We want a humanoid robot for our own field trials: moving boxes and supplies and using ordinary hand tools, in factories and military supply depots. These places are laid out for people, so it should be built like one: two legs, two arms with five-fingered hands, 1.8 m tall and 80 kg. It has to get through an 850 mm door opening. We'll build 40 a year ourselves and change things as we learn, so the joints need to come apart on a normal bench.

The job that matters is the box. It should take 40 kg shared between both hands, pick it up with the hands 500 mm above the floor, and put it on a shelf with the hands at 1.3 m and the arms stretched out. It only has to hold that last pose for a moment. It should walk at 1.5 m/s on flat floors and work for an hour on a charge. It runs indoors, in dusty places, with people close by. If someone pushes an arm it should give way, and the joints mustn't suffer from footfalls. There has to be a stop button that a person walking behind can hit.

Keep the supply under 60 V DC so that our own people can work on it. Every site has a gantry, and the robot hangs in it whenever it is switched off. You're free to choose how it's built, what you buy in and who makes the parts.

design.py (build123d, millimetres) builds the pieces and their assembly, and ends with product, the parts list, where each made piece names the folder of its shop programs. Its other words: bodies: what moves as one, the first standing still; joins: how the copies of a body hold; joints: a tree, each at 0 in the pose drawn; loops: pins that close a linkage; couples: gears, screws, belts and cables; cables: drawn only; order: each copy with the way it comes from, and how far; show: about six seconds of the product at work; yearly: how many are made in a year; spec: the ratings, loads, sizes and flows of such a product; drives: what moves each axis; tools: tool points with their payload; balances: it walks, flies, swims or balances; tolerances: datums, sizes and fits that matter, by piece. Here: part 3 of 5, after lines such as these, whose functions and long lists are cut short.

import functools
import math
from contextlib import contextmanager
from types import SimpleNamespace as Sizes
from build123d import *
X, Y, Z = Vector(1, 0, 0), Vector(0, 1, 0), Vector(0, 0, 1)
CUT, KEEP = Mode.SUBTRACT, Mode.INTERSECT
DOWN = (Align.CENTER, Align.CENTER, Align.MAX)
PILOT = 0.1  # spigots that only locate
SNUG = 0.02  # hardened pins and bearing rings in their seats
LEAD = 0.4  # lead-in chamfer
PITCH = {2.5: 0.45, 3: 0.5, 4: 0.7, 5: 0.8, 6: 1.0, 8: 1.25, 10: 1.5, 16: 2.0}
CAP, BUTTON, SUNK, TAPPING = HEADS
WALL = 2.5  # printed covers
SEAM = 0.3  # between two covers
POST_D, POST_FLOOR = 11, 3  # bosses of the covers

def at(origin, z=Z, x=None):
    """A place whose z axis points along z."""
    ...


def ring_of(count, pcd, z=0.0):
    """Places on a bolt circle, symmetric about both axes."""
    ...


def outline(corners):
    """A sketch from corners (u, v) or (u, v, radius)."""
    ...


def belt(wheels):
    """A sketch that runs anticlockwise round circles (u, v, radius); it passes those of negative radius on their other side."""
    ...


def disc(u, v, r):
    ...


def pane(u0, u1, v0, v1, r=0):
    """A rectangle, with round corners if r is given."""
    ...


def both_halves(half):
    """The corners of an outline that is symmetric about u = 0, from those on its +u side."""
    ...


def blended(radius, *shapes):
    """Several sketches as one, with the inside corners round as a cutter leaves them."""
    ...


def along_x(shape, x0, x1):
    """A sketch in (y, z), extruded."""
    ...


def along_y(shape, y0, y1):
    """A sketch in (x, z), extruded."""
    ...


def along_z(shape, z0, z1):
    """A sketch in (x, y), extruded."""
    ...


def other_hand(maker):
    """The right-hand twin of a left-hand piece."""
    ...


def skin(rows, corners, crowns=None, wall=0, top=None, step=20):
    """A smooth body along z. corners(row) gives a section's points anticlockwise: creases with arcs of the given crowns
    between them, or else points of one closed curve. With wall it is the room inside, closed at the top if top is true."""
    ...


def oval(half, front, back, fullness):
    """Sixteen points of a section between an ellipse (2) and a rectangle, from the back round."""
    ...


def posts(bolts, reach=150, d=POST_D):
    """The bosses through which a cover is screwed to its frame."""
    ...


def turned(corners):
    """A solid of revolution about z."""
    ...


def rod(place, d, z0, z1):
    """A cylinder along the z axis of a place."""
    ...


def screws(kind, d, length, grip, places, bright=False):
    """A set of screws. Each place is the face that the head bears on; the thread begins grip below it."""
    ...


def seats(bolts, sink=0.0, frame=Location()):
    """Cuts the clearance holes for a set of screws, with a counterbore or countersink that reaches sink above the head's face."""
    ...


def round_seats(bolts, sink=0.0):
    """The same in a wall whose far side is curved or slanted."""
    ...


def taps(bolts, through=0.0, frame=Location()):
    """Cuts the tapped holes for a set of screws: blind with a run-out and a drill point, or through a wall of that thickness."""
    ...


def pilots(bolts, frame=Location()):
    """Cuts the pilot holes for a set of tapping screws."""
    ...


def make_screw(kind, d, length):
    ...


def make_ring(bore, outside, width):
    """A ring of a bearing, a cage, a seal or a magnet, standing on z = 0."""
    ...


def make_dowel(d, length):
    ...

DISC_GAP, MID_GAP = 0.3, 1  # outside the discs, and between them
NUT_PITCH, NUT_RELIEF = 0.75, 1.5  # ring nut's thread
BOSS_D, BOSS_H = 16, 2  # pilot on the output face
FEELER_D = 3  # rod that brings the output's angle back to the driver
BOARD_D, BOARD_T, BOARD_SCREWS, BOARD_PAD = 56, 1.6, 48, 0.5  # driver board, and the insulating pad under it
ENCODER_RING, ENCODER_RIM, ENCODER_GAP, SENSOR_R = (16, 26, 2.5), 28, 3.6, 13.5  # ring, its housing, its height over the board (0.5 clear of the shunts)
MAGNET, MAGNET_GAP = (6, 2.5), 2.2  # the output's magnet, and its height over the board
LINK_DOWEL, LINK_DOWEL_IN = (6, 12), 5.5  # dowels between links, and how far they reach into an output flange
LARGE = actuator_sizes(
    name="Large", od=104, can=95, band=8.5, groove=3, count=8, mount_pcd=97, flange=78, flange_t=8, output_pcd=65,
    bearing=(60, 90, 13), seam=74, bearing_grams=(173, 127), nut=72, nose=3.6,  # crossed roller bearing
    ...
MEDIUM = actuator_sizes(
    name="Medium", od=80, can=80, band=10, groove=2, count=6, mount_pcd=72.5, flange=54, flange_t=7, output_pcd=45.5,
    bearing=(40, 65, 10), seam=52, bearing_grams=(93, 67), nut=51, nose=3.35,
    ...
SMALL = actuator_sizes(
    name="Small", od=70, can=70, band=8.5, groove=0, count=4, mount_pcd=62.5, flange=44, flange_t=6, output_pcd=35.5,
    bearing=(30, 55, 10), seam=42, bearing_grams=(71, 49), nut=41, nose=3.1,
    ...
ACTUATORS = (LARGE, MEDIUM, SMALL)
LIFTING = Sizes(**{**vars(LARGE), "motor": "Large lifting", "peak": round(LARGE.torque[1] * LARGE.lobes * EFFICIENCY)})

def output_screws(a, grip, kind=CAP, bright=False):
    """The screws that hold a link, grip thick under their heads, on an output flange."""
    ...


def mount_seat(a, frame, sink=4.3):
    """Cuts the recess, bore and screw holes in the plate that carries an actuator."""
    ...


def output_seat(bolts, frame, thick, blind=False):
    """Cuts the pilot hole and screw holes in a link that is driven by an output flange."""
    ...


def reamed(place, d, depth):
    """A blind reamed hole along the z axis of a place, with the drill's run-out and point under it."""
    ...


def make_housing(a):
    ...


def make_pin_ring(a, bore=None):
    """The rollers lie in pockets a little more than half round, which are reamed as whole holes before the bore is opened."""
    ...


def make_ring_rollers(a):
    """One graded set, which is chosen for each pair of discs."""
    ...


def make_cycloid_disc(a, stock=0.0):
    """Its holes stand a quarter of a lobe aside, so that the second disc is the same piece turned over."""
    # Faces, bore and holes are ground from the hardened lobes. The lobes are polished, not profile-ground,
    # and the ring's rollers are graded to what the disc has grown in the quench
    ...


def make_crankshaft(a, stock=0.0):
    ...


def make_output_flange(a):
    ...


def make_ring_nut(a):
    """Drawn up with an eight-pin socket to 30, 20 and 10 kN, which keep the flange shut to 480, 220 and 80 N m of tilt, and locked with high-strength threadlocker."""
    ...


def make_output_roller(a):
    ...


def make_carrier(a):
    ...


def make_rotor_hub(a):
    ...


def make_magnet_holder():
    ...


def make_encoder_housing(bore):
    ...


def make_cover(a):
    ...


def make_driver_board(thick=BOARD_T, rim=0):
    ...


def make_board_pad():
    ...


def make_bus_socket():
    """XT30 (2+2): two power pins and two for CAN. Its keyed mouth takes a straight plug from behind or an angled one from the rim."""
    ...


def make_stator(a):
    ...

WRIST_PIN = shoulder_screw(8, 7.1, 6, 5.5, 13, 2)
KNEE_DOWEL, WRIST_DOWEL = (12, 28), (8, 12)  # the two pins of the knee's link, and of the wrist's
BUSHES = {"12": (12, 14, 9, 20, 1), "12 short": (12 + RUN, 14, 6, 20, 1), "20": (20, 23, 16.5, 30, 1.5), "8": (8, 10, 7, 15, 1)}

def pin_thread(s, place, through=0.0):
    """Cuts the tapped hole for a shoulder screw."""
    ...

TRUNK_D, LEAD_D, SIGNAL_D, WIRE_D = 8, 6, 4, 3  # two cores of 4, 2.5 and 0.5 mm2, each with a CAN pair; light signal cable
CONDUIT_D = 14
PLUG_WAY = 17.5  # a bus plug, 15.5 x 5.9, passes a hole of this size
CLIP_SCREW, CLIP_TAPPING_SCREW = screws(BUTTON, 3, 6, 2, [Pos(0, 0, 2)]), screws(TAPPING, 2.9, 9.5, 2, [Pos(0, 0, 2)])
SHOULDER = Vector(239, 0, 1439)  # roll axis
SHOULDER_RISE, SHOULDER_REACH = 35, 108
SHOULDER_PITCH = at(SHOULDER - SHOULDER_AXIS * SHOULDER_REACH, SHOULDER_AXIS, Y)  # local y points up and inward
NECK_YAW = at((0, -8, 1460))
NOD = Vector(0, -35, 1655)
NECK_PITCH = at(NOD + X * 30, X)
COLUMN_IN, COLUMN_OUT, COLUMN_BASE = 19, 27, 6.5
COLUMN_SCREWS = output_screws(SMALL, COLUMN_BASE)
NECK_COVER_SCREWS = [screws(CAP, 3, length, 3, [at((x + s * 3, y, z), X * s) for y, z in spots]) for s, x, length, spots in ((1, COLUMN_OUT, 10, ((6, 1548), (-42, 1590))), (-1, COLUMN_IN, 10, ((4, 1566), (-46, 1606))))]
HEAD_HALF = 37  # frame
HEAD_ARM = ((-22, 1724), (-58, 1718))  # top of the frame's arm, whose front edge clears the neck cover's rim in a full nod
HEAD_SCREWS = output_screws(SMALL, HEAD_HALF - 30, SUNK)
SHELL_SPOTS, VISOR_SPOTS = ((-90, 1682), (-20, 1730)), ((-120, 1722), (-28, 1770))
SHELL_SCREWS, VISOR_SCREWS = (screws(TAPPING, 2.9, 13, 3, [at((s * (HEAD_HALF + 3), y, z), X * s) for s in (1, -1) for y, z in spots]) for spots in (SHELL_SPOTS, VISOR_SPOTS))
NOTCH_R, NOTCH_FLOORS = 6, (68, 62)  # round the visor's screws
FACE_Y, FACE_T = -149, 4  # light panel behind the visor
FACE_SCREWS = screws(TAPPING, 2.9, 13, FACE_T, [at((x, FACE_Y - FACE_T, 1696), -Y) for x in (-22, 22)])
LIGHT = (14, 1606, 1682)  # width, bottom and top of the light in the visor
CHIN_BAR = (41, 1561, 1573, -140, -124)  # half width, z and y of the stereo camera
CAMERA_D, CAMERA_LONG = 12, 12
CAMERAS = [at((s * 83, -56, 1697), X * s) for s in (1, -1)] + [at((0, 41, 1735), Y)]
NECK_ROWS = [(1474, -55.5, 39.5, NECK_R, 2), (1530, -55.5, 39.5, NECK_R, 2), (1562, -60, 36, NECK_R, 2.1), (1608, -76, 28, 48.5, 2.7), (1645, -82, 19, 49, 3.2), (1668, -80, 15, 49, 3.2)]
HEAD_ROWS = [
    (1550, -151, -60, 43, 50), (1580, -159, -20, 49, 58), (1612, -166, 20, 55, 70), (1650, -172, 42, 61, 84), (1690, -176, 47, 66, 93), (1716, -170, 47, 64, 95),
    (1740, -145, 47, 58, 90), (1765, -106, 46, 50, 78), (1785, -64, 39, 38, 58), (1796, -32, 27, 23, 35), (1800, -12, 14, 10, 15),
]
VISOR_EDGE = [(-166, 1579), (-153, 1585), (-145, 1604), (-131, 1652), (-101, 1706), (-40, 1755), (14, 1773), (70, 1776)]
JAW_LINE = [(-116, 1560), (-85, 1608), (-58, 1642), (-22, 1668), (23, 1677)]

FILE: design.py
def make_neck_column():
    base, y, r = NECK_YAW.position.Z, NECK_YAW.position.Y, SMALL.flange / 2
    with BuildPart() as column:
        add(along_z(belt([(0, y, r), (COLUMN_OUT, y - r, 0), (COLUMN_OUT, y + r, 0)]), base, base + COLUMN_BASE))
        add(along_x(belt([(NOD.Y, NOD.Z, 36.5), (y - r - 60, base + 40, -60), (y - r, base, 0), (y + r, base, 0), (y + r - 20, 1560, 20)]), COLUMN_IN, COLUMN_OUT))
        add(along_x(belt([(-10, 1490, 11), (-21, 1600, 11)]), COLUMN_IN, COLUMN_OUT), mode=CUT)
        add(rod(NECK_PITCH, SMALL.od + 1, SMALL.face, -20), mode=CUT)
        mount_seat(SMALL, NECK_PITCH)
        output_seat(COLUMN_SCREWS, NECK_YAW, COLUMN_BASE)
        for bolts in NECK_COVER_SCREWS:
            taps(bolts, through=COLUMN_OUT - COLUMN_IN)
    return column.part


def make_neck_cover(s):
    bolts, body = NECK_COVER_SCREWS[s < 0], lambda wall: skin(NECK_ROWS, lambda front, back, half, n: oval(half, front, back, n), wall=wall)
    with BuildPart() as cover:
        add(body(0))
        add(body(WALL).cut(*posts(bolts, 90)), mode=CUT)
        add(along_z(pane(*sorted((s * SEAM / 2, s * 60)), -100, 60), 1400, 1700).fuse(*posts(bolts, 40, POST_D + 1)), mode=KEEP)
        add(along_x(disc(NOD.Y, NOD.Z + 8, 26), *sorted((s * 30, s * 60))), mode=CUT)  # scallop at the head's pivot
        add([along_x(disc(y, z, 2.2), *sorted((s * 20, s * 60))) for y, z in ((-12, 1552), (22, 1562))], mode=CUT)  # air holes
        seats(bolts, 90)
    return cover.part


def make_head_frame():
    side = outline([(FACE_Y, 1688), (-96, 1674, 6), (-84, 1675, 4), (-62, 1714, 20), (-12, 1722, 4), (-20, 1778, 6), (-34, 1777, 6), (-128, 1728, 10), (FACE_Y, 1704)])
    window = outline([(-134, 1694, 4.5), (-86, 1690, 4.5), (-66, 1722, 10), (-26, 1738, 4.5), (-30, 1766, 4.5), (-108, 1724, 6), (-116, 1712, 4.5)])
    with BuildPart() as frame:
        add(along_x(side, -HEAD_HALF, HEAD_HALF))
        add(along_x(belt([(NOD.Y, NOD.Z, 25), *((*corner, 0) for corner in HEAD_ARM)]), NECK_PITCH.position.X, HEAD_HALF))
        add(along_x(window, -HEAD_HALF, HEAD_HALF), mode=CUT)
        add(along_z(pane(-24, 24, -112, -34, 6), 1660, 1790), mode=CUT)
        output_seat(HEAD_SCREWS, NECK_PITCH, HEAD_SCREWS.grip, blind=True)
        for bolts in (SHELL_SCREWS, VISOR_SCREWS, FACE_SCREWS):
            pilots(bolts)
    return frame.part


def head_body(wall):
    def corners(front, back, face, half):
        long = back - front
        return both_halves([(0, front), (0.62 * face, front + 0.018 * long), (face, front + 0.085 * long), (face + 0.7 * (half - face), front + 0.3 * long), (half, front + 0.58 * long), (0.76 * half, back - 0.11 * long), (0, back)])

    return skin(HEAD_ROWS, corners, wall=wall, top=True)


def curved(points, *corners):
    """A sketch of one curve, closed by straight lines through the corners."""
    ends = [Vector(*p) for p in (points[-1], *corners, points[0])]
    return Face(Wire([Edge.make_spline([Vector(*p) for p in points]), *(Edge.make_line(a, b) for a, b in zip(ends, ends[1:]))]))


def visor_notches(wall):
    """Flat-bottomed notches that run from the visor's screws out over its brow."""
    sketches = [(belt([(y, z, NOTCH_R + wall), (y - 14, z + 26, NOTCH_R + wall)]), floor - wall) for (y, z), floor in zip(VISOR_SPOTS, NOTCH_FLOORS)]
    return [along_x(sketch, *sorted((s * floor, s * 110))) for sketch, floor in sketches for s in (1, -1)]


@functools.cache
def head_shell():
    under = lambda w: along_x(curved([(y - 0.6 * w, z + w) for y, z in JAW_LINE], (70, 1712 + w), (70, 1500), (-200, 1500), (-200, 1594 + w), (-124, 1556 + w)), -120, 120)
    half, z0, z1, y0, y1 = CHIN_BAR
    bosses = [*posts(SHELL_SCREWS), *posts(VISOR_SCREWS), *visor_notches(WALL), *(rod(c, 22, -CAMERA_LONG, 30) for c in CAMERAS), along_y(pane(-half - 2, half + 2, z0 - 8, z1 + 2), -170, y1 + 2)]
    with BuildPart() as shell:
        add(head_body(0).cut(under(0)))
        add(head_body(WALL).cut(under(WALL + 0.5)).cut(*bosses), mode=CUT)
    return shell.part


def visor_room(gap):
    return along_x(curved([(y - gap, z + gap) for y, z in VISOR_EDGE], (70, 1850), (-200, 1850), (-200, VISOR_EDGE[0][1] + gap)), -120, 120)


def light_outline(play):
    return belt([(0, LIGHT[1] + LIGHT[0] / 2, LIGHT[0] / 2 + play), (0, LIGHT[2] - LIGHT[0] / 2, LIGHT[0] / 2 + play)])


def make_visor():
    with BuildPart() as visor:
        add(head_shell())
        add(visor_room(SEAM), mode=KEEP)
        add(along_y(light_outline(0.05), -190, -150), mode=CUT)
        add(visor_notches(0), mode=CUT)
        seats(VISOR_SCREWS, 70)
    return visor.part


def make_light_guide():
    with BuildPart() as guide:
        add(along_y(light_outline(0), -190, FACE_Y - FACE_T - 1))
        add(along_y(light_outline(-4.5), -190, -150), mode=CUT)
        add(head_body(0).moved(Pos(0, -0.4, 0)), mode=KEEP)
    return guide.part


def make_face_panel():
    with BuildPart() as panel:
        add(along_y(pane(-30, 30, 1600, 1702, 3), FACE_Y - FACE_T, FACE_Y))
        seats(FACE_SCREWS)
    return panel.part

def make_head_shell():
    half, z0, z1, y0, y1 = CHIN_BAR
    with BuildPart() as shell:
        add(head_shell())
        add(visor_room(0), mode=CUT)
        add(along_z(pane(SEAM / 2, 120, -200, 80), 1500, 1850), mode=KEEP)
        add(along_z(outline(both_halves([(51, -104, 40), (51, 34, 30)])), 1540, 1700), mode=CUT)  # for the neck
        add(along_y(pane(-half - 0.05, half + 0.05, z0 - 0.05, z1 + 0.05, 5), -170, y1), mode=CUT)
        add(along_y(pane(2 - half, half - 2, z0 - 5, z0 + 2), -170, y1 - 7), mode=CUT)  # ends the lip under the camera square
        add(rod(at((20, y1, z1 - 5), Y), 6, -1, 6), mode=CUT)  # camera lead
        for camera in CAMERAS:
            add(turned([(0, -CAMERA_LONG - 1), (CAMERA_D + 0.1, -CAMERA_LONG - 1), (CAMERA_D + 0.1, 0), (34, 16), (0, 16)]).moved(camera), mode=CUT)
        seats(SHELL_SCREWS, 70)
    return shell.part


def make_chin_camera():
    half, z0, z1, y0, y1 = CHIN_BAR
    with BuildPart() as camera:
        add(along_y(pane(-half, half, z0, z1, 5), y0, y1))
        add([along_y(disc(x, (z0 + z1) / 2, 3.5), y0, y0 + 1.5) for x in (-33, 0, 33)], mode=CUT)
    return camera.part


def make_camera():
    with BuildPart() as camera:
        add(turned([(0, -CAMERA_LONG), (CAMERA_D, -CAMERA_LONG), (CAMERA_D, 0, 1), (5, 0), (4, -1), (0, -1)]))
    return camera.part


# ---------------------------------------------------------------- shoulder and upper arm
# In the arm's frame the roll axis is y, and the arm hangs along -z, ARM_OUT outside it.

ARM_SPREAD, ELBOW_BEND = 1.7, 30
ARM = Pos(SHOULDER) * Rot(0, -ARM_SPREAD, 0)
ARM_OUT, ARM_D, ARM_BORE = 37, 90, 84
ROLL_FACE, SHOULDER_PLATE_T, SADDLE_R = -48, 9.5, 54
SHOULDER_ROLL = at((0, ROLL_FACE, 0), -Y) * Rot(0, 0, 180)
HUB_BASE, HUB_WALL = 11.5, 11
HUB_SCREWS = output_screws(LARGE, 6.5)
CAP_SCREWS = output_screws(LARGE, 4.5, bright=True)
GUSSET_SCREWS = screws(CAP, 5, 12, 4, [at((ROLL_FACE - 4, t, s), -X) for t, s in ((16, 43), (-18, 45), (-14, 20), (-35, 20))], bright=True)  # in the pitch drive's frame
GUSSET_DOWELS = [at((ROLL_FACE, t, s), -X) for t, s in ((24, 21), (-28, 33))]  # 53 mm apart, they take the roll drive's 241 N m with 161 MPa of shear
TUBE_TOP, YAW_Z, SEAM_Z, TUBE_END, ELBOW_Z, ELBOW_FORWARD = -65, -173, -263, -351, -414, 20
SPIGOT = 18
ARM_YAW = at((ARM_OUT, 0, YAW_Z), -Z)
YAW_SCREWS = output_screws(MEDIUM, 6)
GRILLE_SCREWS = screws(CAP, 3, 10, 4, [at((ARM_OUT + u, 43 + 4, -59.5), Y) for u in (-6, 6)])
GRILLE_BACK = 66
GRILLE_CLIP = at((-33, GRILLE_BACK, 4.5), Y) * Rot(0, 0, 233)  # outer end of the shoulder's loop
CLAMP_TURN, CLAMP_Z, CLAMP_RISE = 62, -296, 15
CONDUIT_MOUTH = 12  # clamp and horn are open on their hidden side, so that a finished lead is laid in
CLAMP = Pos(ARM_OUT, 0, CLAMP_Z) * Rot(0, 0, CLAMP_TURN) * at((ARM_D / 2, 0, 0), X)  # z points out of the tube, y along it
CLAMP_SCREWS = screws(CAP, 3, 8, 4, [Pos(0, v, 4) for v in (-21, 21)])


def tube_screws(z, start=50):
    """Four screws through a tube's wall into the spigot inside it."""
    return screws(SUNK, 4, 10, (ARM_D - ARM_BORE) / 2 - 0.6, [Pos(ARM_OUT, 0, z) * Rot(0, 0, start + 90 * k) * at((ARM_D / 2 - 0.3, 0, 0), X) for k in range(4)])


SADDLE_SCREWS, SEAM_TUBE_SCREWS, ELBOW_TUBE_SCREWS = (tube_screws(z, 45) for z in (TUBE_TOP - SPIGOT / 2, SEAM_Z + SPIGOT / 2, TUBE_END + SPIGOT / 2))


def make_shoulder_hub():
    """In the frame of the pitch drive, whose x runs fore and aft."""
    r = 42
    with BuildPart() as hub:
        add(along_z(belt([(0, 0, r), (ROLL_FACE, r, 0), (ROLL_FACE, -r, 0)]), 0, HUB_BASE))
        add(along_x(outline([(-r, HUB_BASE), (r, HUB_BASE), (r, 18, 5), (24, 50, 5), (-24, 52, 5), (-r, 26, 8)]), ROLL_FACE, ROLL_FACE + HUB_WALL))
        output_seat(HUB_SCREWS, Location(), HUB_BASE)
        taps(GUSSET_SCREWS, through=HUB_WALL)
        add([reamed(place * Rot(180, 0, 0), LINK_DOWEL[0] - SNUG, LINK_DOWEL[1] / 2 + 0.1) for place in GUSSET_DOWELS], mode=CUT)
    return hub.part


def make_shoulder_plate():
    """In the frame of the pitch drive; the cap of the roll joint is its outer end."""
    roll = SHOULDER_PITCH.inverse() * ARM * SHOULDER_ROLL
    shape = belt([(0, SHOULDER_REACH, 41), (-42, 62, -14), (-36, 18, 8), (26, 14, 8), (50, 60, 10)])
    with BuildPart() as plate:
        add(along_x(shape, ROLL_FACE - SHOULDER_PLATE_T, ROLL_FACE))
        output_seat(CAP_SCREWS, roll, SHOULDER_PLATE_T, blind=True)
        seats(GUSSET_SCREWS, SHOULDER_PLATE_T - GUSSET_SCREWS.grip)
        add([reamed(place, LINK_DOWEL[0] + SNUG, LINK_DOWEL[1] / 2 + 0.5) for place in GUSSET_DOWELS], mode=CUT)
    return plate.part


def make_shoulder_saddle():
    """Carries the roll drive's housing and the top of the arm."""
    front, step, outer = ROLL_FACE + 3, -57, ARM_OUT + ARM_D / 2
    round_arm = disc(ARM_OUT, 0, ARM_D / 2) & pane(-60, 90, -50, 43)
    side = belt([(0, 0, SADDLE_R), (-15, step, 0), (outer + 1, step, 0), (outer + 1, -50, 0)])
    with BuildPart() as saddle:
        add(along_z(blended(9.5, round_arm, pane(-SADDLE_R - 1, ARM_OUT, front, front + LARGE.plate)), step, SADDLE_R + 1))
        add(along_y(side, -50, 50), mode=KEEP)
        add(along_z(round_arm, TUBE_TOP, step))
        add(along_z(disc(ARM_OUT, 0, (ARM_BORE - PILOT) / 2), TUBE_TOP - SPIGOT, TUBE_TOP))
        add(along_z(disc(ARM_OUT, 0, 35), TUBE_TOP - SPIGOT, TUBE_TOP + 6), mode=CUT)
        add(along_z(belt([(ARM_OUT + 23, y, 9.5) for y in (-10, 10)]), TUBE_TOP, -42), mode=CUT)
        add(rod(SHOULDER_ROLL, LARGE.od + 1, LARGE.face, -110), mode=CUT)
        add(along_y(pane(-60, 70, 12, 70), front + LARGE.plate, 50), mode=CUT)
        mount_seat(LARGE, SHOULDER_ROLL)
        taps(SADDLE_SCREWS, through=9)
        taps(GRILLE_SCREWS)
    return saddle.part


def make_shoulder_ring():
    """The bright ring that shields the roll bearing's seal."""
    return make_ring(LARGE.flange + 2, 96, 1.5)


def make_shoulder_grille():
    """A slotted cup over the back of the roll drive."""
    back = at((0, 0, 0), Y)
    with BuildPart() as grille:
        add(turned([(98, 2), (103, 2), (103, GRILLE_BACK, 5), (0, GRILLE_BACK), (0, GRILLE_BACK - WALL), (98, GRILLE_BACK - WALL, 4)]).moved(back))
        for y in (8, 25, 42):
            add([along_y(pane(-2, 2, 46, 54), y, y + 13).rotate(Axis.Y, k * 9) for k in range(-14, 9)], mode=CUT)
        add(along_y(outline([(20, -46), (38, -33), (ARM_OUT + 12, -55), (ARM_OUT + 12, -65), (ARM_OUT - 12, -65)]), 43, 47))
        add(rod(back, 98, 40, 50), mode=CUT)
        add([along_y(belt([(*u, 4), (*v, 4)]), 60, 70) for u, v in (((-27, 19), (-12, 36)), ((14, -14), (22, -29)))], mode=CUT)  # cables
        add(rod(GRILLE_CLIP, 8, -1, -11))
        pilots(CLIP_TAPPING_SCREW, GRILLE_CLIP)
        seats(GRILLE_SCREWS)
    return grille.part


def arm_tube_section():
    floor, seat = YAW_Z + 3, MEDIUM.outer + PILOT
    return [
        (ARM_BORE, TUBE_TOP, LEAD), (ARM_D, TUBE_TOP, 0.3), (ARM_D, YAW_Z, 0.3), (ARM_BORE, YAW_Z), (ARM_BORE, floor), (MEDIUM.opening, floor),
        (MEDIUM.opening, YAW_Z - MEDIUM.top), (seat, YAW_Z - MEDIUM.top), (seat, YAW_Z - MEDIUM.face, LEAD), (ARM_BORE, YAW_Z - MEDIUM.face),
    ]


def make_arm_tube():
    """Holds the yaw drive. In the arm's frame."""
    with BuildPart() as tube:
        add(turned(arm_tube_section()).moved(Pos(ARM_OUT, 0, 0)))
        seats(MEDIUM.mount, 4.3, ARM_YAW)
        round_seats(SADDLE_SCREWS)
        add([rod(at((ARM_OUT + s * 11, 30, -99), Y), PLUG_WAY, 0, 20) for s in (1, -1)], mode=CUT)  # the left and the right arm's cable
    return tube.part


def yaw_tube_section():
    return [(BOSS_D + PILOT, YAW_Z, 0.3), (MEDIUM.flange, YAW_Z), (MEDIUM.flange, YAW_Z - 0.5), (ARM_D, YAW_Z - 0.5, 0.3), (ARM_D, SEAM_Z, 0.3), (ARM_BORE, SEAM_Z, LEAD), (ARM_BORE, YAW_Z - YAW_SCREWS.grip), (BOSS_D + PILOT, YAW_Z - YAW_SCREWS.grip)]


def make_yaw_tube():
    with BuildPart() as tube:
        add(turned(yaw_tube_section()).moved(Pos(ARM_OUT, 0, 0)))
        seats(YAW_SCREWS, 0, ARM_YAW)
        round_seats(SEAM_TUBE_SCREWS)
        add([rod(Pos(ARM_OUT, 0, z) * Rot(0, 0, turn) * at((36, 0, 0), X), 5.2, 0, 12) for turn, z in ((-135, -228), (-45, -190), (45, -190), (135, -228))], mode=CUT)  # drains
    return tube.part


def vent_tube_section():
    spigot, neck = ARM_BORE - PILOT, 70
    return [(neck, SEAM_Z + SPIGOT), (spigot, SEAM_Z + SPIGOT, LEAD), (spigot, SEAM_Z), (ARM_D, SEAM_Z, 0.3), (ARM_D, TUBE_END, 0.3), (ARM_BORE, TUBE_END, LEAD), (ARM_BORE, SEAM_Z - 3), (neck, SEAM_Z - 3)]


def make_vent_tube():
    holes = [(u * 5.2, v * 6 + 3 * (u % 2)) for u in range(-2, 3) for v in range(-2, 3) if math.hypot(u * 5.2, v * 6 + 3 * (u % 2)) < 12.5]
    with BuildPart() as tube:
        add(turned(vent_tube_section()).moved(Pos(ARM_OUT, 0, 0)))
        taps(SEAM_TUBE_SCREWS, through=8)
        round_seats(ELBOW_TUBE_SCREWS)
        add([rod(at((ARM_OUT + 36, u, -320 + v), X), 3.2, 0, 12) for u, v in holes], mode=CUT)
        add([rod(Pos(ARM_OUT, 0, z) * Rot(0, 0, turn) * at((36, 0, 0), X), 5.2, 0, 12) for turn, z in ((-135, -274), (-135, -309), (135, -274), (135, -309), (-45, -290), (20, -282))], mode=CUT)
        taps(CLAMP_SCREWS, 4.5, CLAMP)
    return tube.part


def make_conduit_clamp():
    """Sits on the tube; the conduit runs along y, and is snapped in from below before the clamp is screwed on."""
    with BuildPart() as clamp:
        add(along_x(outline([(-26, -3), (26, -3), (26, 4), (16, 4), (16, 25, 4), (-16, 25, 4), (-16, 4), (-26, 4)]), -12, 12))
        add(along_y(disc(0, -ARM_D / 2, ARM_D / 2), -30, 30), mode=CUT)
        add([along_y(shape, -30, 30) for shape in (disc(0, CLAMP_RISE, CONDUIT_D / 2), pane(-CONDUIT_MOUTH / 2, CONDUIT_MOUTH / 2, -5, CLAMP_RISE))], mode=CUT)
        seats(CLAMP_SCREWS)
    return clamp.part


# ---------------------------------------------------------------- elbow and forearm
# The forearm's frame lies on its axis, level with the elbow; -z runs to the hand and -y is its front.

# Across the elbow, from the arm's axis: side plate, inner drum, the drive's output face, middle ring, outer drum
SIDE_PLATE_OUT, SIDE_PLATE_IN, ELBOW_FACE, DRUM_IN, DRUM_OUT = -49, -43, -28, 8, 50.5
SIDE_PLATE_R, INNER_DRUM_R, MIDDLE_RING_R, ELBOW_R = 38, 28, 42, 46
SCALLOP_SLOPE, ELBOW_LEDGE = 30, TUBE_END - 15  # the arch over the elbow's front, and the flat on the outer drum
DRUM_LUG, DRUM_LUG_RISE = 48.5, 38  # its height from the axis, and its angle above the front
ELBOW = at((ARM_OUT + ELBOW_FACE, -ELBOW_FORWARD, ELBOW_Z), -X) * Rot(0, 0, 90)
ELBOW_CAP = at((ARM_OUT + DRUM_OUT, -ELBOW_FORWARD, ELBOW_Z), X) * Rot(0, 0, -15)  # local x points to the drive's plug
FOREARM = Pos(ARM_OUT, -ELBOW_FORWARD, ELBOW_Z) * Rot(-ELBOW_BEND, 0, 0) * Pos(0, ELBOW_FORWARD, 0)  # in the arm's frame
DRUM_AXIS = FOREARM.inverse() * ELBOW
DRUM_SCREWS = output_screws(MEDIUM, 18.5, BUTTON, bright=True)
CUP_TOP, ROLL_Z, WRIST_DRIVE_Z, WRIST_Z, FLANGE_Z = -54, -82, -184, -260, -316
FOREARM_ROLL = at((0, 0, ROLL_Z), Z, -X)
CUP_SCREWS = output_screws(SMALL, 6.5)
CAP_T = 2.5
ELBOW_CAP_SCREWS = screws(BUTTON, 2.5, 8, CAP_T, ring_of(6, 86, CAP_T), bright=True)
HORN_SEAT, HORN_OUT_X, HORN_FRONT = 42, 79, -43.5
HORN_SCREWS = screws(CAP, 3, 10, 4, [at((HORN_SEAT + 4, 2, z), X) for z in (-61, -74)])
HORN_EYE, HORN_FLOOR = (66, -31), -72
HORN_GRIP_SCREWS = screws(TAPPING, 2.9, 25, 18.5, [at((55.5, HORN_FRONT, z), -Y) for z in (-63, -77)], bright=True)  # draw the slit shut on the conduit and its cable
DRUM_PLUGS = screws(SUNK, 3, 6, 2, [Pos(ARM_OUT + u, -ELBOW_FORWARD, ELBOW_Z) * Rot(-DRUM_LUG_RISE, 0, 0) * at((0, -DRUM_LUG, 0), -Y) for u in (16, 40)], bright=True)  # close the holes for the zeroing jig
FLAT, TONGUE_T = 37, 6  # forearm's two plates
SOCKET_END = -146
PLATE_SCREWS = [screws(SUNK, 4, 12, TONGUE_T, [at((u, s * (FLAT + TONGUE_T), z), Y * s) for u in (-20, 20) for z in (-112, -138)]) for s in (-1, 1)]
WRIST_DRIVE = at((0, -FLAT - TONGUE_T - 3, WRIST_DRIVE_Z), -Y, Z)  # local y points inward
# The link's pins are pressed into both ears of a clevis. Its 2.1 kN at most give 53 MPa in the bushes and 21 MPa of shear in the pins.
WRIST_ARM, WRIST_CRANK_T, WRIST_LINK_T, WRIST_EYE, WRIST_BUSH = 22, 4.5, 5, 7.5, 10
WRIST_SLOT, WRIST_EAR_T = WRIST_LINK_T + 0.5, 3
WRIST_CLEVIS = WRIST_CRANK_T + WRIST_SLOT + WRIST_EAR_T
WRIST_CRANK_SCREWS = output_screws(SMALL, WRIST_CRANK_T, SUNK)
CUFF_R, CUFF_TOP, CUFF_SLOT, CUFF_OUT = 47.5, -252, -276, 50
CUFF_BORE = 84
EAR_INSIDE = FLAT + TONGUE_T + 1.05
WRIST_PINS = [at((0, s * (FLAT + TONGUE_T + WRIST_PIN.grip), WRIST_Z), Y * s) for s in (-1, 1)]
WRIST_EYES = [at((WRIST_ARM, WRIST_DRIVE.position.Y - WRIST_CRANK_T - WRIST_SLOT / 2, z), -Y) for z in (WRIST_DRIVE_Z, WRIST_Z)]  # in the link's middle plane
WRIST_YAW = at((0, 0, FLANGE_Z), -Z)
LID_OUT, LID_T, LID_RIM = 64, 3.5, 51.5
LID = [(36, -127, 4), (8, -129, 50), (-27, -152, 22), (-19, -250, 100), (-18, -284, 12), (4, -286, 20), (33, -266, 20)]
SLEEVE_WINDOW = -148  # top of the sleeve's opening beside the lid
LID_WING = [(-18, -LID_RIM - 2), (-27.5, -LID_RIM - 2, 10), (-39, -44.5, 4), (-39, -41.8), (-37, -41.8), (-37, -43.4), (-26.5, -LID_RIM), (-18, -LID_RIM)]  # runs on in the sleeve's curve
LID_SCREWS = screws(BUTTON, 3, 25, LID_OUT - FLAT - TONGUE_T - 1.5, [at((u, 1.5 - LID_OUT, z), -Y) for u, z in ((31, -132), (1, -141), (3, -219), (-8, -236))], bright=True)
LID_PLUGS = screws(TAPPING, 2.2, 4.5, 0, [at((u, -LID_OUT, z), -Y) for u, z in ((-20, -162), (-20, -188), (-17.5, -225))], bright=True)  # close the oil holes over the crank
WRIST_CAP, WRIST_CAP_D, WRIST_CAP_T = at((-3, -LID_OUT, WRIST_Z - 8), -Y), 30, 2.5  # over the window through which the wrist's pin is reached
WRIST_CAP_SCREWS = screws(TAPPING, 2.2, 6.5, WRIST_CAP_T, [Rot(0, 0, 120 * k) * Pos(11.5, 0, WRIST_CAP_T) for k in range(3)], bright=True)
SLEEVE_SCREWS = screws(BUTTON, 3, 10, 3, [at((s * 45.5, 0, -100), X * s) for s in (1, -1)])
HAND_FLANGE_SCREWS = output_screws(SMALL, 5, SUNK)
HAND_SEAT, HAND_SPIGOT, HAND_COLLAR = 5, 49, 17
HAND_SCREWS = screws(SUNK, 3, 10, 3.3, [Rot(0, 0, 90 * k) * at((27.8, 0, 12), X) for k in range(4)])


def make_elbow_bracket():
    """Plugs the upper arm's tube, and holds the elbow drive in a stepped drum under an arched scallop."""
    axis, face, flat = (-ELBOW_FORWARD, ELBOW_Z), ARM_OUT + ELBOW_FACE + 3, ARM_OUT + ARM_D / 2 + 0.5
    scallop = lambda y: (y, TUBE_END - 1 - (y + ARM_D / 2) * math.tan(math.radians(SCALLOP_SLOPE)))
    side = outline([scallop(-56), scallop(0), (18, ELBOW_Z - 4), (50, TUBE_END - 14), (50, TUBE_END + 8)])
    lug = [Pos(*axis) * Rot(0, 0, 180 - DRUM_LUG_RISE) * Pos(DRUM_LUG - 2, v) for v in (-5, 5)]
    drum = belt([(*axis, ELBOW_R), *((p.position.X, p.position.Y, 2) for p in lug)])
    with BuildPart() as bracket:
        add(along_z(disc(ARM_OUT, 0, ARM_D / 2), ELBOW_LEDGE, TUBE_END))
        add(along_z(belt([(ARM_OUT, 0, ARM_D / 2), (face - 0.5, -ARM_D / 2, 0), (face - 0.5, -80, 0), (flat, -80, 0), (flat, ELBOW_R - ELBOW_FORWARD + 0.5, 0)]), ELBOW_Z - 60, ELBOW_LEDGE))
        add(along_x(blended(6.5, disc(*axis, MIDDLE_RING_R), side), ARM_OUT - 50, ARM_OUT + DRUM_IN).fuse(along_x(blended(6.5, drum, side), ARM_OUT + DRUM_IN, flat)), mode=KEEP)
        add(along_x(drum, flat, ARM_OUT + DRUM_OUT))
        add(along_x(outline([scallop(-80), (-80, ELBOW_Z - 60), (60, ELBOW_Z - 60), scallop(60)]), ARM_OUT - 50, face), mode=CUT)  # room for the inner drum
        add(along_z(disc(ARM_OUT, 0, (ARM_BORE - PILOT) / 2), TUBE_END, TUBE_END + SPIGOT))
        add(along_z(disc(ARM_OUT, 0, 35), TUBE_END - 3, TUBE_END + SPIGOT), mode=CUT)
        for front, floor in ((-17, TUBE_END - 19), (12, TUBE_END - 33)):  # pockets over and behind the drive
            add(along_z(pane(ARM_OUT - 21, ARM_OUT + 21, front, 29, 8), floor, TUBE_END), mode=CUT)
        add([rod(at((flat, y, ELBOW_LEDGE - 4.5 * k), X), 3.2, 0, -32) for k in (1, 2, 3) for y in (15, 19.5)], mode=CUT)  # air holes
        add(rod(ELBOW, MEDIUM.od + 0.6, MEDIUM.face, -90), mode=CUT)
        add(along_z(pane(30, 60, -9, 9), ARM_OUT + DRUM_OUT - flat - 16, 0).moved(ELBOW_CAP), mode=CUT)  # for the drive's plug
        mount_seat(MEDIUM, ELBOW)
        taps(ELBOW_TUBE_SCREWS, through=9)
        taps(ELBOW_CAP_SCREWS, frame=ELBOW_CAP)
        seats(DRUM_PLUGS)
        taps(DRUM_PLUGS, through=7)
    return bracket.part


def cup_outline():
    """Round, with a lobe under the side plate and a flat for the horn."""
    return belt([(0, 0, ARM_D / 2), (SIDE_PLATE_OUT, 25, 0), (SIDE_PLATE_OUT, -23, 0)]) & pane(-60, HORN_SEAT, -60, 60)


def make_elbow_drum():
    """The small inner drum on the elbow's output, its side plate, and the cup on the forearm's roll output."""
    side = lambda r, throat: belt([(-ELBOW_FORWARD, 0, r), (-22, CUP_TOP + throat, -throat), (-23, CUP_TOP, 0), (0, CUP_TOP - 6, 0), (25, CUP_TOP, 0), (24, CUP_TOP + 9.5, -9.5)])
    with BuildPart() as drum:
        add([along_x(side(SIDE_PLATE_R, 6.5), SIDE_PLATE_OUT, SIDE_PLATE_IN), along_x(side(INNER_DRUM_R, 9.5), SIDE_PLATE_IN, ELBOW_FACE)])
        add(along_z(cup_outline(), ROLL_Z + 0.5, CUP_TOP))
        add(rod(FOREARM_ROLL, SMALL.flange, 0, 1))
        add(along_z(outline([(-22, -35, 6.5), (0, -42, 30), (30, -29, 12), (30, 29, 12), (0, 42, 30), (-22, 35, 6.5)]), ROLL_Z + CUP_SCREWS.grip, CUP_TOP), mode=CUT)
        output_seat(DRUM_SCREWS, DRUM_AXIS, ELBOW_FACE - SIDE_PLATE_OUT, blind=True)
        output_seat(CUP_SCREWS, FOREARM_ROLL, CUP_SCREWS.grip)
        taps(HORN_SCREWS)
    return drum.part


def elbow_cap_section():
    return [(0, 0), (2 * ELBOW_R, 0), (2 * ELBOW_R, CAP_T, 0.6), (0, CAP_T)]


def make_elbow_cap():
    with BuildPart() as cap:
        add(turned(elbow_cap_section()))
        seats(ELBOW_CAP_SCREWS)
    return cap.part


def make_conduit_horn():
    """Where the conduit ends on the forearm: a wing that grows out of the cup's front and its outer side."""
    bottom = ROLL_Z + 0.5
    with BuildPart() as horn:
        add(along_z(outline([(17, HORN_FRONT), (HORN_OUT_X, HORN_FRONT, 9), (HORN_OUT_X, -20, 14), (HORN_SEAT - 4, 28), (17, 10)]), bottom, CUP_TOP))
        add(along_y(outline([(10, CUP_TOP), (52, CUP_TOP, 40), (HORN_OUT_X + 1, CUP_TOP - 6, 7), (HORN_OUT_X + 1, bottom), (10, bottom)]), -50, 40), mode=KEEP)
        add(along_z(cup_outline(), ROLL_Z, 0), mode=CUT)
        for d, mouth, z0, z1 in ((CONDUIT_D, CONDUIT_MOUTH, HORN_FLOOR, -40), (LEAD_D + 2, LEAD_D + 1, -90, -60)):  # the conduit ends inside, and its cable runs on
            add([along_z(shape, z0, z1) for shape in (disc(*HORN_EYE, d / 2), outline([(HORN_EYE[0], HORN_EYE[1] - mouth / 2), (HORN_EYE[0], HORN_EYE[1] + mouth / 2), (50, HORN_EYE[1] + mouth / 2), (25, -16 + mouth / 2), (25, -16 - mouth / 2), (50, HORN_EYE[1] - mouth / 2)]))], mode=CUT)
        seats(HORN_SCREWS, 40)
        seats(HORN_GRIP_SCREWS)
        pilots(HORN_GRIP_SCREWS)
    return horn.part


def make_forearm_socket():
    """Holds the roll drive, and the two plates on its flats."""
    with BuildPart() as socket:
        add(along_z(disc(0, 0, 42.5) & pane(-50, 50, -FLAT, FLAT), SOCKET_END, ROLL_Z - 3))
        add(rod(FOREARM_ROLL, SMALL.od + 0.6, SMALL.face, -80), mode=CUT)
        mount_seat(SMALL, FOREARM_ROLL)
        for bolts in PLATE_SCREWS:
            taps(bolts, through=12)
        taps(SLEEVE_SCREWS, through=8)
    return socket.part


def make_forearm_front_plate():
    shape = belt([(22, -108, 4), (-22, -108, 4), (0, WRIST_DRIVE_Z, 36.5), (0, WRIST_Z, 13), (0, WRIST_DRIVE_Z, 36.5), (31, -132, 4), (33, -119, -6.5)])
    with BuildPart() as plate:
        add(along_y(shape, -FLAT - TONGUE_T, -FLAT))
        mount_seat(SMALL, WRIST_DRIVE)
        seats(PLATE_SCREWS[0])
        pin_thread(WRIST_PIN, WRIST_PINS[0], through=TONGUE_T)
        taps(LID_SCREWS, through=TONGUE_T)
    return plate.part


def make_forearm_back_plate():
    with BuildPart() as plate:
        add(along_y(belt([(22, -108, 4), (-22, -108, 4), (-22, -144, 4), (0, WRIST_Z, 13), (22, -144, 4)]), FLAT, FLAT + TONGUE_T))
        add(along_y(belt([(0, -156, 15), (0, -222, 8)]), FLAT, FLAT + TONGUE_T), mode=CUT)
        seats(PLATE_SCREWS[1])
        pin_thread(WRIST_PIN, WRIST_PINS[1], through=TONGUE_T)
    return plate.part


def make_wrist_crank():
    """A bridge on the side away from the link carries the second ear."""
    screw = WRIST_CRANK_SCREWS.places[-1].position
    eye, bridge = (0, -WRIST_ARM, WRIST_EYE), (12.5, -26.5, 5.5)
    with BuildPart() as crank:
        add(along_z(belt([(0, 0, 24), eye, bridge]), 0, WRIST_CRANK_T))
        add(along_z(belt([bridge, (screw.X, screw.Y, -8.1), eye]), WRIST_CRANK_T, WRIST_CLEVIS))
        add(along_y(belt([(x, WRIST_CRANK_T + WRIST_SLOT / 2, WRIST_SLOT / 2) for x in (-20, WRIST_EYE + 0.5)]), -40, 0), mode=CUT)
        add(rod(Pos(0, -WRIST_ARM), WRIST_DOWEL[0] - SNUG, 0, WRIST_CLEVIS), mode=CUT)
        output_seat(WRIST_CRANK_SCREWS, Location(), WRIST_CRANK_T)
    return crank.part


def make_wrist_link():
    span = WRIST_DRIVE_Z - WRIST_Z
    with BuildPart() as link:
        with BuildSketch():
            SlotCenterToCenter(span, 2 * WRIST_EYE)
            with GridLocations(span, 1, 2, 1):
                Circle((WRIST_BUSH - 0.01) / 2, mode=CUT)
        extrude(amount=WRIST_LINK_T)
    return link.part


def make_cuff():
    """Holds the hand's drive and swings with its ears outside the forearm's plates."""
    end, inner, pad = FLANGE_Z + 3, EAR_INSIDE, CUFF_SLOT - 10
    clevis, floor = WRIST_DRIVE.position.Y - WRIST_CLEVIS, WRIST_Z - WRIST_EYE - 1
    with BuildPart() as cuff:
        add(along_z(disc(0, 0, CUFF_R), end, pad))
        add(along_z(belt([(0, 0, CUFF_R), (-13, -CUFF_OUT, 0), (29, -CUFF_OUT, 0), (0, 0, CUFF_R), (13, CUFF_OUT, 0), (-13, CUFF_OUT, 0)]), pad, CUFF_SLOT))
        add(along_z(disc(0, 0, CUFF_R) & pane(-50, 50, -30, 30), CUFF_SLOT, CUFF_TOP))
        add(along_z(pane(-13, 29, -CUFF_OUT, -inner), CUFF_SLOT, WRIST_Z + 9))
        add(along_z(pane(-13, 29, clevis, -CUFF_OUT), CUFF_SLOT, floor))
        add(along_z(pane(14, 29, clevis, clevis + WRIST_EAR_T), floor, WRIST_Z + 9))
        add(along_z(pane(-13, 13, inner, CUFF_OUT), CUFF_SLOT, WRIST_Z + 9))
        add(rod(WRIST_YAW, CUFF_BORE, SMALL.face, -80), mode=CUT)
        mount_seat(SMALL, WRIST_YAW)
        add([rod(Pos(0, 0, z) * Rot(0, 0, turn) * at((34, 0, 0), X), 5.2, 0, 16) for turn, z in ((-150, -262), (-135, -292), (-45, -292))], mode=CUT)  # drains
        for pin in WRIST_PINS:
            add(rod(pin, BUSHES["8"][1] - 0.01, 1, -7), mode=CUT)
        add(rod(WRIST_EYES[1], WRIST_DOWEL[0] - SNUG, -10, 10), mode=CUT)
    return cuff.part


# z, front, back, half width, fullness
FOREARM_ROWS = [(-222, -47, 56, 45, 3.4), (-200, -48, 60, 45.5, 3.4), (-135, -51, 58, 46, 3.3), (-104, -50.5, 51, 46, 2.8), (-84, -45.5, 45.5, 45.5, 2)]


def make_forearm_sleeve():
    body = lambda wall: skin(FOREARM_ROWS, lambda front, back, half, n: oval(half, front, back, n), wall=wall)
    with BuildPart() as cover:
        add(body(0))
        add(body(2).cut(*posts(SLEEVE_SCREWS, 10, 9)), mode=CUT)
        add(along_y(outline([(37.5, -230), (37.5, -126, 3), (8, -129, 10), (-20, SLEEVE_WINDOW, 10), (-37.5, SLEEVE_WINDOW, 3), (-37.5, -230)]), -60, 8 - FLAT), mode=CUT)  # for the front plate
        add([along_x(pane(46, 52, z, z + 2.5), -60, 60) for z in range(-206, -150, 5)], mode=CUT)
        add([along_x(disc(y, z, 2), -60, 60) for y, z in ((-22, -150), (-22, -196))], mode=CUT)  # drains
        add(along_y(belt([(-11, -161, 5), (11, -161, 5)]), 45, 70), mode=CUT)  # cable
        seats(SLEEVE_SCREWS, 3)
    return cover.part


def make_forearm_lid():
    """The flat plate over the wrist's crank and link, with a rim round its upper end and a wing that closes the sleeve beside it."""
    end = FOREARM_ROWS[0][0]
    inside = outline([(33.5, -129.5, 2), (9, -131.5, 48), (-24.5, -153.5, 20), (-19, end), (-40, end), (-40, -290), (45, -290), (45, -150), (33.5, -150)])
    with BuildPart() as lid:
        add([along_y(outline(LID), -LID_OUT, -LID_RIM), along_z(outline(LID_WING), end, SLEEVE_WINDOW)])
        add(along_y(inside, LID_T - LID_OUT, -30), mode=CUT)
        add(rod(WRIST_CAP, 16, 0, -LID_T), mode=CUT)
        add(posts(LID_SCREWS, 0, 8))
        seats(LID_SCREWS, 5)
        pilots(LID_PLUGS)
        pilots(WRIST_CAP_SCREWS, WRIST_CAP)
    return lid.part


def make_wrist_cap():
    with BuildPart() as cap:
        add(turned([(0, 0), (WRIST_CAP_D, 0), (WRIST_CAP_D, WRIST_CAP_T, 0.6), (0, WRIST_CAP_T)]))
        seats(WRIST_CAP_SCREWS)
    return cap.part


def hand_flange_section():
    return [(BOSS_D + PILOT, 0, 0.3), (72, 0, 0.3), (72, 6, 1), (56, 6), (56, HAND_COLLAR, 0.5), (HAND_SPIGOT + PILOT, HAND_COLLAR, LEAD), (HAND_SPIGOT + PILOT, HAND_SEAT), (BOSS_D + PILOT, HAND_SEAT)]


def make_hand_flange():
    with BuildPart() as flange:
        add(turned(hand_flange_section()))
        seats(HAND_FLANGE_SCREWS)
        round_seats(HAND_SCREWS)
    return flange.part


def make_hand_converter():
    """Lies on the cover of the hand's drive"""
    with BuildPart() as converter:
        Box(25.4, 25.4, 10, align=DOWN)
    return converter.part


# The bought hand. Its z runs from the flange to the finger tips, its palm faces -x and its thumb lies toward +y.
# Six motors work it: one bends each finger at its knuckle, and two swing and bend the thumb. A crossed link in each base phalanx curls the tip with it.
HAND = WRIST_YAW
PAYLOAD = 40  # kg, in both hands
# z, inner side, back of the hand, half breadth, fullness, and how far the section slants toward the little finger
PALM_ROWS = [(HAND_COLLAR, -25, 25, 25, 2, 0), (32, -23, 26, 27, 2.2, 0), (56, -16, 32, 36, 2.8, 0.03), (82, -5, 37, 41, 3.2, 0.1), (102, 8, 39, 41, 3.6, 0.17), (122, 18, 38, 39, 4, 0.2)]
PALM_PAD, BACK_PLATE = (-26, 14, 44, 94), (-24, 24, 46, 96)  # y and z of the rubber pad and of the lid over the motors
PALM_BUTTON = at((28, 41, 96), Y)
FINGER_W, FINGER_PITCH, FINGER_R, BASE_LONG = 17, 19.5, 9, 40
# x and z of each knuckle, how far the finger leans in as it stands, and its tip
FINGERS = {"index": (33, 128, 1, "Finger tip"), "middle": (32, 124, 4, "Finger tip"), "ring": (27, 118, 6, "Finger tip"), "little": (20, 108, 10, "Little finger tip")}
# bend and length of the middle phalanx, then of the end one, which is fast to it
TIPS = {"Finger tip": (14, 32, 21, 34), "Little finger tip": (14, 23, 21, 32), "Thumb tip": (0, 0, 0, 30)}
THUMB, THUMB_LONG = Pos(1, 34, 46) * Rot(-22, 0, 0), 21
THUMB_BASE = THUMB * Rot(0, 4, 0)
TONGUE_HALF, COUPLER_HALF, FINGER_PIN, COUPLER_PIN = 3.5, 1, 3, 2  # the joints between phalanges
COUPLER_EYE = (Rot(0, 0, 32) * Pos(5.5, 0)).position  # x and z from a joint's axis


def knuckles():
    return [Pos(x, (1.5 - k) * FINGER_PITCH, z) * Rot(0, -lean, 0) for k, (x, z, lean, _) in enumerate(FINGERS.values())]


def tongue(root=0, side=1):
    """Carries one pivot of a base phalanx, and a pin for its link on the back's side (1) or the pad's (-1). It is rooted toward -z, turned by root."""
    blade = along_y(belt([(0, 0, 7.5), (-5, -FINGER_R - 3, 0), (5, -FINGER_R - 3, 0)]), -TONGUE_HALF, TONGUE_HALF).rotate(Axis.Y, root)
    blade = blade.cut(along_y(disc(0, 0, FINGER_R), -COUPLER_HALF - 0.15, COUPLER_HALF + 0.15))
    return blade.fuse(along_y(disc(0, 0, FINGER_PIN / 2), -FINGER_W / 2, FINGER_W / 2), along_y(disc(side * COUPLER_EYE.X, COUPLER_EYE.Y, COUPLER_PIN / 2), -TONGUE_HALF, TONGUE_HALF))


def digit_body(rows):
    """Rows are z, half width, the pad's side and the back's."""
    return skin(rows, lambda half, pad, back: [(v, -u) for u, v in oval(half, pad, back, 2.8)], step=3)


def knuckle_barrel(r, width):
    """With a ring groove round the pin at each end."""
    end = [(5, width / 2), (5.6, width / 2 - 0.8), (9, width / 2 - 0.8), (10.6, width / 2)]
    return turned([(0, -width / 2), *((d, -z) for d, z in end), (2 * r, -width / 2, 1.8), (2 * r, width / 2, 1.8), *end[::-1], (0, width / 2)]).moved(at((0, 0, 0), Y))


def make_palm():
    corners = lambda inner, back, half, n, slant: [(v - slant * u, -u) for u, v in oval(half, inner, back, n)]
    body = lambda more: skin([(z, inner - more, back + more, half + more, *rest) for z, inner, back, half, *rest in PALM_ROWS], corners)
    with BuildPart() as palm:
        add(body(0))
        add([body(1.8) & along_x(pane(*box, 12), *span) for box, span in ((PALM_PAD, (-40, 12)), (BACK_PLATE, (18, 60)))])
        add([along_x(disc(y, z, 2.5), x, 60) for x, z in ((30, 56), (35, 86)) for y in (-15, 15)], mode=CUT)  # the lid's screws
        add(turned([(0, -8), (17, -8), (17, 1, 1.2), (11, 1), (10, 0), (9, 0), (7, 1.5), (0, 1.5)]).moved(PALM_BUTTON))
        add(rod(Location(), HAND_SPIGOT, HAND_SEAT, HAND_COLLAR + 1))
        for k, place in enumerate(knuckles()):
            add(along_z(pane(-40, 40, -FINGER_PITCH / 2 - 0.3 - 10 * (k == 3), FINGER_PITCH / 2 + 0.3 + 10 * (k == 0)), -FINGER_R - 0.4, 40).moved(place), mode=CUT)
        add([tongue().moved(place) for place in knuckles()])
        add(along_y(belt([(0, 0, 13), (20, 70, 0), (-50, 70, 0), (-50, -12, 0)]), -FINGER_R - 1.5, 30).moved(THUMB), mode=CUT)
        add(along_y(disc(0, 0, 11), -20, -FINGER_W / 2 - 0.2).moved(THUMB))
        add(turned([(0, -14), (6, -14), (6, FINGER_W / 2 + 0.2), (13, FINGER_W / 2 + 0.2), (13, FINGER_W / 2 + 2, 1), (0, FINGER_W / 2 + 2)]).moved(THUMB * at((0, 0, 0), Y)))
        taps(HAND_SCREWS)
    return palm.part

def make_finger_base():
    """Runs along z, with a fork at each end and a tunnel for the link between them."""
    half = FINGER_W / 2
    with BuildPart() as phalanx:
        add(digit_body([(0, half - 1.2, -7.5, 7.5), (12, half - 0.5, -9.5, 8.6), (24, half - 0.5, -10, 8.6), (BASE_LONG, half - 1.2, -7, 7)]))
        add([knuckle_barrel(FINGER_R, FINGER_W), knuckle_barrel(FINGER_R - 0.6, FINGER_W).moved(Pos(0, 0, BASE_LONG))])
        slots = (pane(-20, 20, -20, FINGER_R), pane(-5.5, 5.5, 0, BASE_LONG), pane(-20, 20, BASE_LONG - FINGER_R, 60))
        add([along_y(slot, -TONGUE_HALF - 0.15, TONGUE_HALF + 0.15) for slot in slots], mode=CUT)
        add([along_y(belt([(0, z, 2.5) for z in (14, BASE_LONG - 14)]), *sorted((s * (half - 1.6), s * 10))) for s in (1, -1)], mode=CUT)  # flutes
        add([along_y(disc(0, z, FINGER_PIN / 2 + 0.03), -10, 10) for z in (0, BASE_LONG)], mode=CUT)
    return phalanx.part


def make_finger_link():
    eyes = [(COUPLER_EYE.X, COUPLER_EYE.Y), (-COUPLER_EYE.X, BASE_LONG + COUPLER_EYE.Y)]
    with BuildPart() as link:
        add([along_y(shape, -COUPLER_HALF, COUPLER_HALF) for shape in (belt([(*eye, 1.2) for eye in eyes]), *(disc(*eye, 2.2) for eye in eyes))])
        add([along_y(disc(*eye, COUPLER_PIN / 2 + 0.03), -10, 10) for eye in eyes], mode=CUT)
    return link.part


def make_finger_tip(name):
    """From the far joint of a base phalanx, whose axis is y, to a rubber tip."""
    bend, middle, curl, long = TIPS[name]
    root, start = Rot(0, -bend, 0), FINGER_R + 0.2
    last = root * Pos(0, 0, middle) * Rot(0, -curl, 0)
    nail = [(2 if middle else start, 6.8, -6.5, 6.5), (0.5 * long, 7.8, -8.4, 7.2), (long - 7, 7, -7, 6), (long - 2, 5, -4, 4.6), (long, 2.4, -1, 2.6)]
    with BuildPart() as tip:
        add(tongue(180 - bend, -1))
        if middle:
            add(digit_body([(start, 7.6, -7.6, 7.6), (0.6 * middle, 7.9, -9, 8), (middle, 6.8, -6.5, 6.5)]).moved(root))
            add(knuckle_barrel(FINGER_R - 1, FINGER_W - 1).moved(last))
        add(digit_body(nail).moved(last))
    return tip.part


def make_thumb_base():
    """Swings on the palm's stud, and holds the motor that bends the thumb under a ribbed boot."""
    with BuildPart() as base:
        add(turned([(6.06, -FINGER_W / 2), (22, -FINGER_W / 2, 1.5), (22, FINGER_W / 2, 2.5), (6.06, FINGER_W / 2)]).moved(at((0, 0, 0), Y)))
        for z, less in ((4, 0), (6.5, 1), (9, 0)):
            add(along_z(pane(less - 10, 10 - less, less - 8, 8 - less, 4), z, z + 2.5))
        add(tongue().moved(Pos(0, 0, THUMB_LONG) * Rot(0, 0, 90)))
    return base.part


def digits():
    """The bending digits of one hand: name, the body that carries it, its place, its tip and its range."""
    for (name, (*_, tip)), place in zip(FINGERS.items(), knuckles()):
        yield name, "hand", place, tip, (-10, 65)
    yield "thumb", "thumb swing", THUMB_BASE * Pos(0, 0, THUMB_LONG) * Rot(0, 0, 90), "Thumb tip", (0, 45)


# ---------------------------------------------------------------- parts list and assembly plan

PIECES, MAKERS, PLACES = {}, {}, {}
BODIES, JOINS, JOINTS, COUPLES, LOOPS, DRIVES, TOOLS, CABLES, ORDER = {"pelvis": []}, [], [], [], [], [], [], [], []
BENCH = [ORDER]
AL, STEEL, PLASTIC = "aluminium 7075-T6", "alloy steel 42CrMo4", "resin"
BLACK, MATT = "#1b1b1d paint", "#19191b paint"


def made(name, maker, material=AL, finish=BLACK, **facts):
    PIECES[name], MAKERS[name] = {"folder": name.lower().replace(" ", "_"), "material": material, "finish": finish, **facts}, maker


def handed(name, maker, material=AL, finish=BLACK):
    """A piece for the left side, and its mirror image."""
    maker = functools.cache(maker)
    made(f"Left {name}", maker, material, finish)
    made(f"Right {name}", functools.partial(other_hand, maker), material, finish)


def bought(name, maker, sold_as, **facts):
    PIECES[name], MAKERS[name] = {"bought": sold_as, **facts}, maker


def thread(male, d, start, end, pitch=None):
    return {"male": male, "d": d, "pitch": pitch or PITCH[d], "from": xyz(start), "to": xyz(end)}


def xyz(v):
    return [round(c, 4) for c in Vector(v)]


def way(place, local=Z):
    """A direction of a place, in the robot's frame."""
    return (place * Pos(local)).position - place.position


def fit(piece, place, body):
    """Lists one more copy of a piece, and gives its name."""
    PLACES.setdefault(piece, []).append(place)
    name = f"{piece}-{len(PLACES[piece])}"
    BODIES.setdefault(body, []).append(name)
    return name


def put(copies, source=None, travel=120):
    """The next step at the bench: what goes in, and from which side or along which path."""
    step = {"put": [copies] if isinstance(copies, str) else list(copies)}
    if isinstance(source, list):
        step["path"] = [xyz(move) for move in source]
    elif source is not None:
        step.update({"from": xyz(source), "travel": travel})
    BENCH[-1].append(step)
    return copies


@contextmanager
def aside(name):
    """Steps that build a group on the bench."""
    BENCH.append([])
    yield "@" + name
    ORDER.append({"group": name, "steps": BENCH.pop()})


def fasten(bolts, frame, body):
    """Drives a set of screws; those that point the same way go in one step."""
    if bolts.name not in PIECES:
        bought(bolts.name, functools.partial(make_screw, bolts.kind, bolts.d, bolts.length), bolts.sold_as, finish=bolts.finish)
    steps = {}
    for place in bolts.places:
        steps.setdefault(tuple(xyz(way(frame * place))), []).append(fit(bolts.name, frame * place, body))
    for source, copies in steps.items():
        put(copies, source, 90 if bolts.grip == POST_FLOOR and bolts.kind in (CAP, TAPPING) else bolts.length + 2)


def joint(name, on, moves, point, axis, span=None, kind="hinge"):
    JOINTS.append({"name": name, "type": kind, "on": on, "moves": moves, "at": xyz(point), "axis": xyz(axis), **({"range": list(span)} if span else {})})


def copies(piece):
    shape = MAKERS[piece]()
    return [place * shape for place in PLACES[piece]]


part = functools.partial
for a in ACTUATORS:
    n, (inner, outer, width), (grams_out, grams_in) = a.name, a.bearing, a.bearing_grams
    made(f"{n} housing", part(make_housing, a))
    made(f"{n} pin ring", part(make_pin_ring, a), STEEL, "steel")
    made(f"{n} cycloid disc", part(make_cycloid_disc, a), "bearing steel 100Cr6", "steel")
    made(f"{n} output roller", part(make_output_roller, a), "bearing steel 100Cr6", "ground steel")
    made(f"{n} crankshaft", part(make_crankshaft, a), "case-hardening steel 16MnCr5", "steel")
    made(f"{n} output flange", part(make_output_flange, a), finish="aluminium", threads=[thread(True, inner, (0, 0, a.hub_end), (0, 0, a.back), NUT_PITCH)])
    made(f"{n} ring nut", part(make_ring_nut, a), STEEL, "steel", threads=[thread(False, inner, (0, 0, a.hub_end + 0.1), (0, 0, a.back), NUT_PITCH)])
    made(f"{n} carrier", part(make_carrier, a), finish="aluminium")
    made(f"{n} rotor hub", part(make_rotor_hub, a), finish="aluminium")
    made(f"{n} cover", part(make_cover, a))
    crossed = f"crossed roller bearing {inner} x {outer} x {width}"
    bought(f"{n} output bearing outer ring", part(make_ring, a.seam + 0.05, outer, width), crossed, material="bearing steel", finish="ground steel", grams=grams_out)
    bought(f"{n} output bearing inner ring", part(make_ring, inner, a.seam - 0.05, width), crossed, material="bearing steel", finish="ground steel", grams=grams_in)
    bought(f"{n} output seal", part(make_ring, (inner + a.seam) / 2 + 0.1, a.flange + 2, 0.9), f"face lip seal {a.flange + 2} mm", material="rubber NBR", finish="black rubber", grams=1)
    needles, long = math.floor(math.pi * (a.eccentric + a.needle) / a.needle), a.needle_long
    bought(f"{n} eccentric rollers", part(make_ring, a.eccentric + SNUG, a.disc_bore - SNUG, long), f"full complement of {needles} bearing rollers {a.needle} x {long}, DIN 5402", material="bearing steel", finish="steel", grams=round(0.0061 * needles * a.needle**2 * long, 1))
    bought(f"{n} ring rollers", part(make_ring_rollers, a), f"graded set of {a.lobes + 1} needle rollers {a.pin_d} x {a.hub_end - a.web - DISC_GAP:.1f}, DIN 5402", material="bearing steel", finish="ground steel")
    bought("Dowel {}x{}".format(*a.key), part(make_dowel, *a.key), "hardened dowel pin ISO 8734 {}x{}".format(*a.key), material="bearing steel", finish="ground steel")
    bought(f"{n} output pin", part(make_dowel, *a.drive_pin), "hardened dowel pin ISO 8734 {}x{}".format(*a.drive_pin), material="bearing steel", finish="ground steel")
    a.feeler = math.floor(BOSS_H - a.chips - MAGNET_GAP - MAGNET[1] - 0.3)
    bought(f"{n} encoder rod", part(make_dowel, FEELER_D, a.feeler), f"ground stainless shaft {FEELER_D} x {a.feeler}", material="stainless steel 304", finish="steel")
    bought(f"Bearing {a.journal_name} inner ring", part(make_ring, a.journal[0], a.journal_seam, a.journal[2]), f"BEARING {a.journal_name}")
    bought(f"Bearing {a.journal_name} outer ring", part(make_ring, a.journal_seam + 0.1, *a.journal[1:]), f"BEARING {a.journal_name}")
    made(f"Encoder ring housing {a.tail_d}", part(make_encoder_housing, a.tail_d), "stainless steel 430", "steel")
for a in (*ACTUATORS, LIFTING):
    motor = f"frameless torque motor {a.stator} x {a.stack}, bore {a.rotor_bore}, {a.torque[0]} N m, peak {a.torque[1]} N m, 48 V" + ", winding 0.28 N m/A" * (a is LIFTING)
    bought(f"{a.motor} stator", part(make_stator, a), motor, material="laminated silicon steel, copper", finish="copper", grams=a.motor_grams[0])
    bought(f"{a.motor} rotor", part(make_ring, a.rotor_bore, a.gap_d - 1.2, a.stack + 4), motor, material="steel ring with neodymium magnets", finish="nickel", grams=a.motor_grams[1])
bought("Rotor encoder magnet", part(make_ring, *ENCODER_RING), "encoder ring magnet {1} x {0} x {2}, N35, 8 poles on its face".format(*ENCODER_RING), material="neodymium", finish="nickel", grams=6)
bought("Output encoder magnet", part(make_ring, 0, *MAGNET), "diametric encoder magnet {} x {}, N35".format(*MAGNET), material="neodymium", finish="nickel", grams=0.5)
made("Magnet holder", make_magnet_holder, finish="aluminium")
bought("Bus socket", make_bus_socket, "keyed socket XT30 (2+2), 48 V, 15 A and 30 A for a minute, and CAN, with leads", material="PA6", finish="black plastic", grams=2)
bought("Board pad", make_board_pad, f"insulating thermal pad {BOARD_PAD} mm, glass-reinforced silicone, 4 kV, die-cut", material="silicone", finish="grey rubber", grams=3)
made("Driver board", make_driver_board, "FR4", "green")
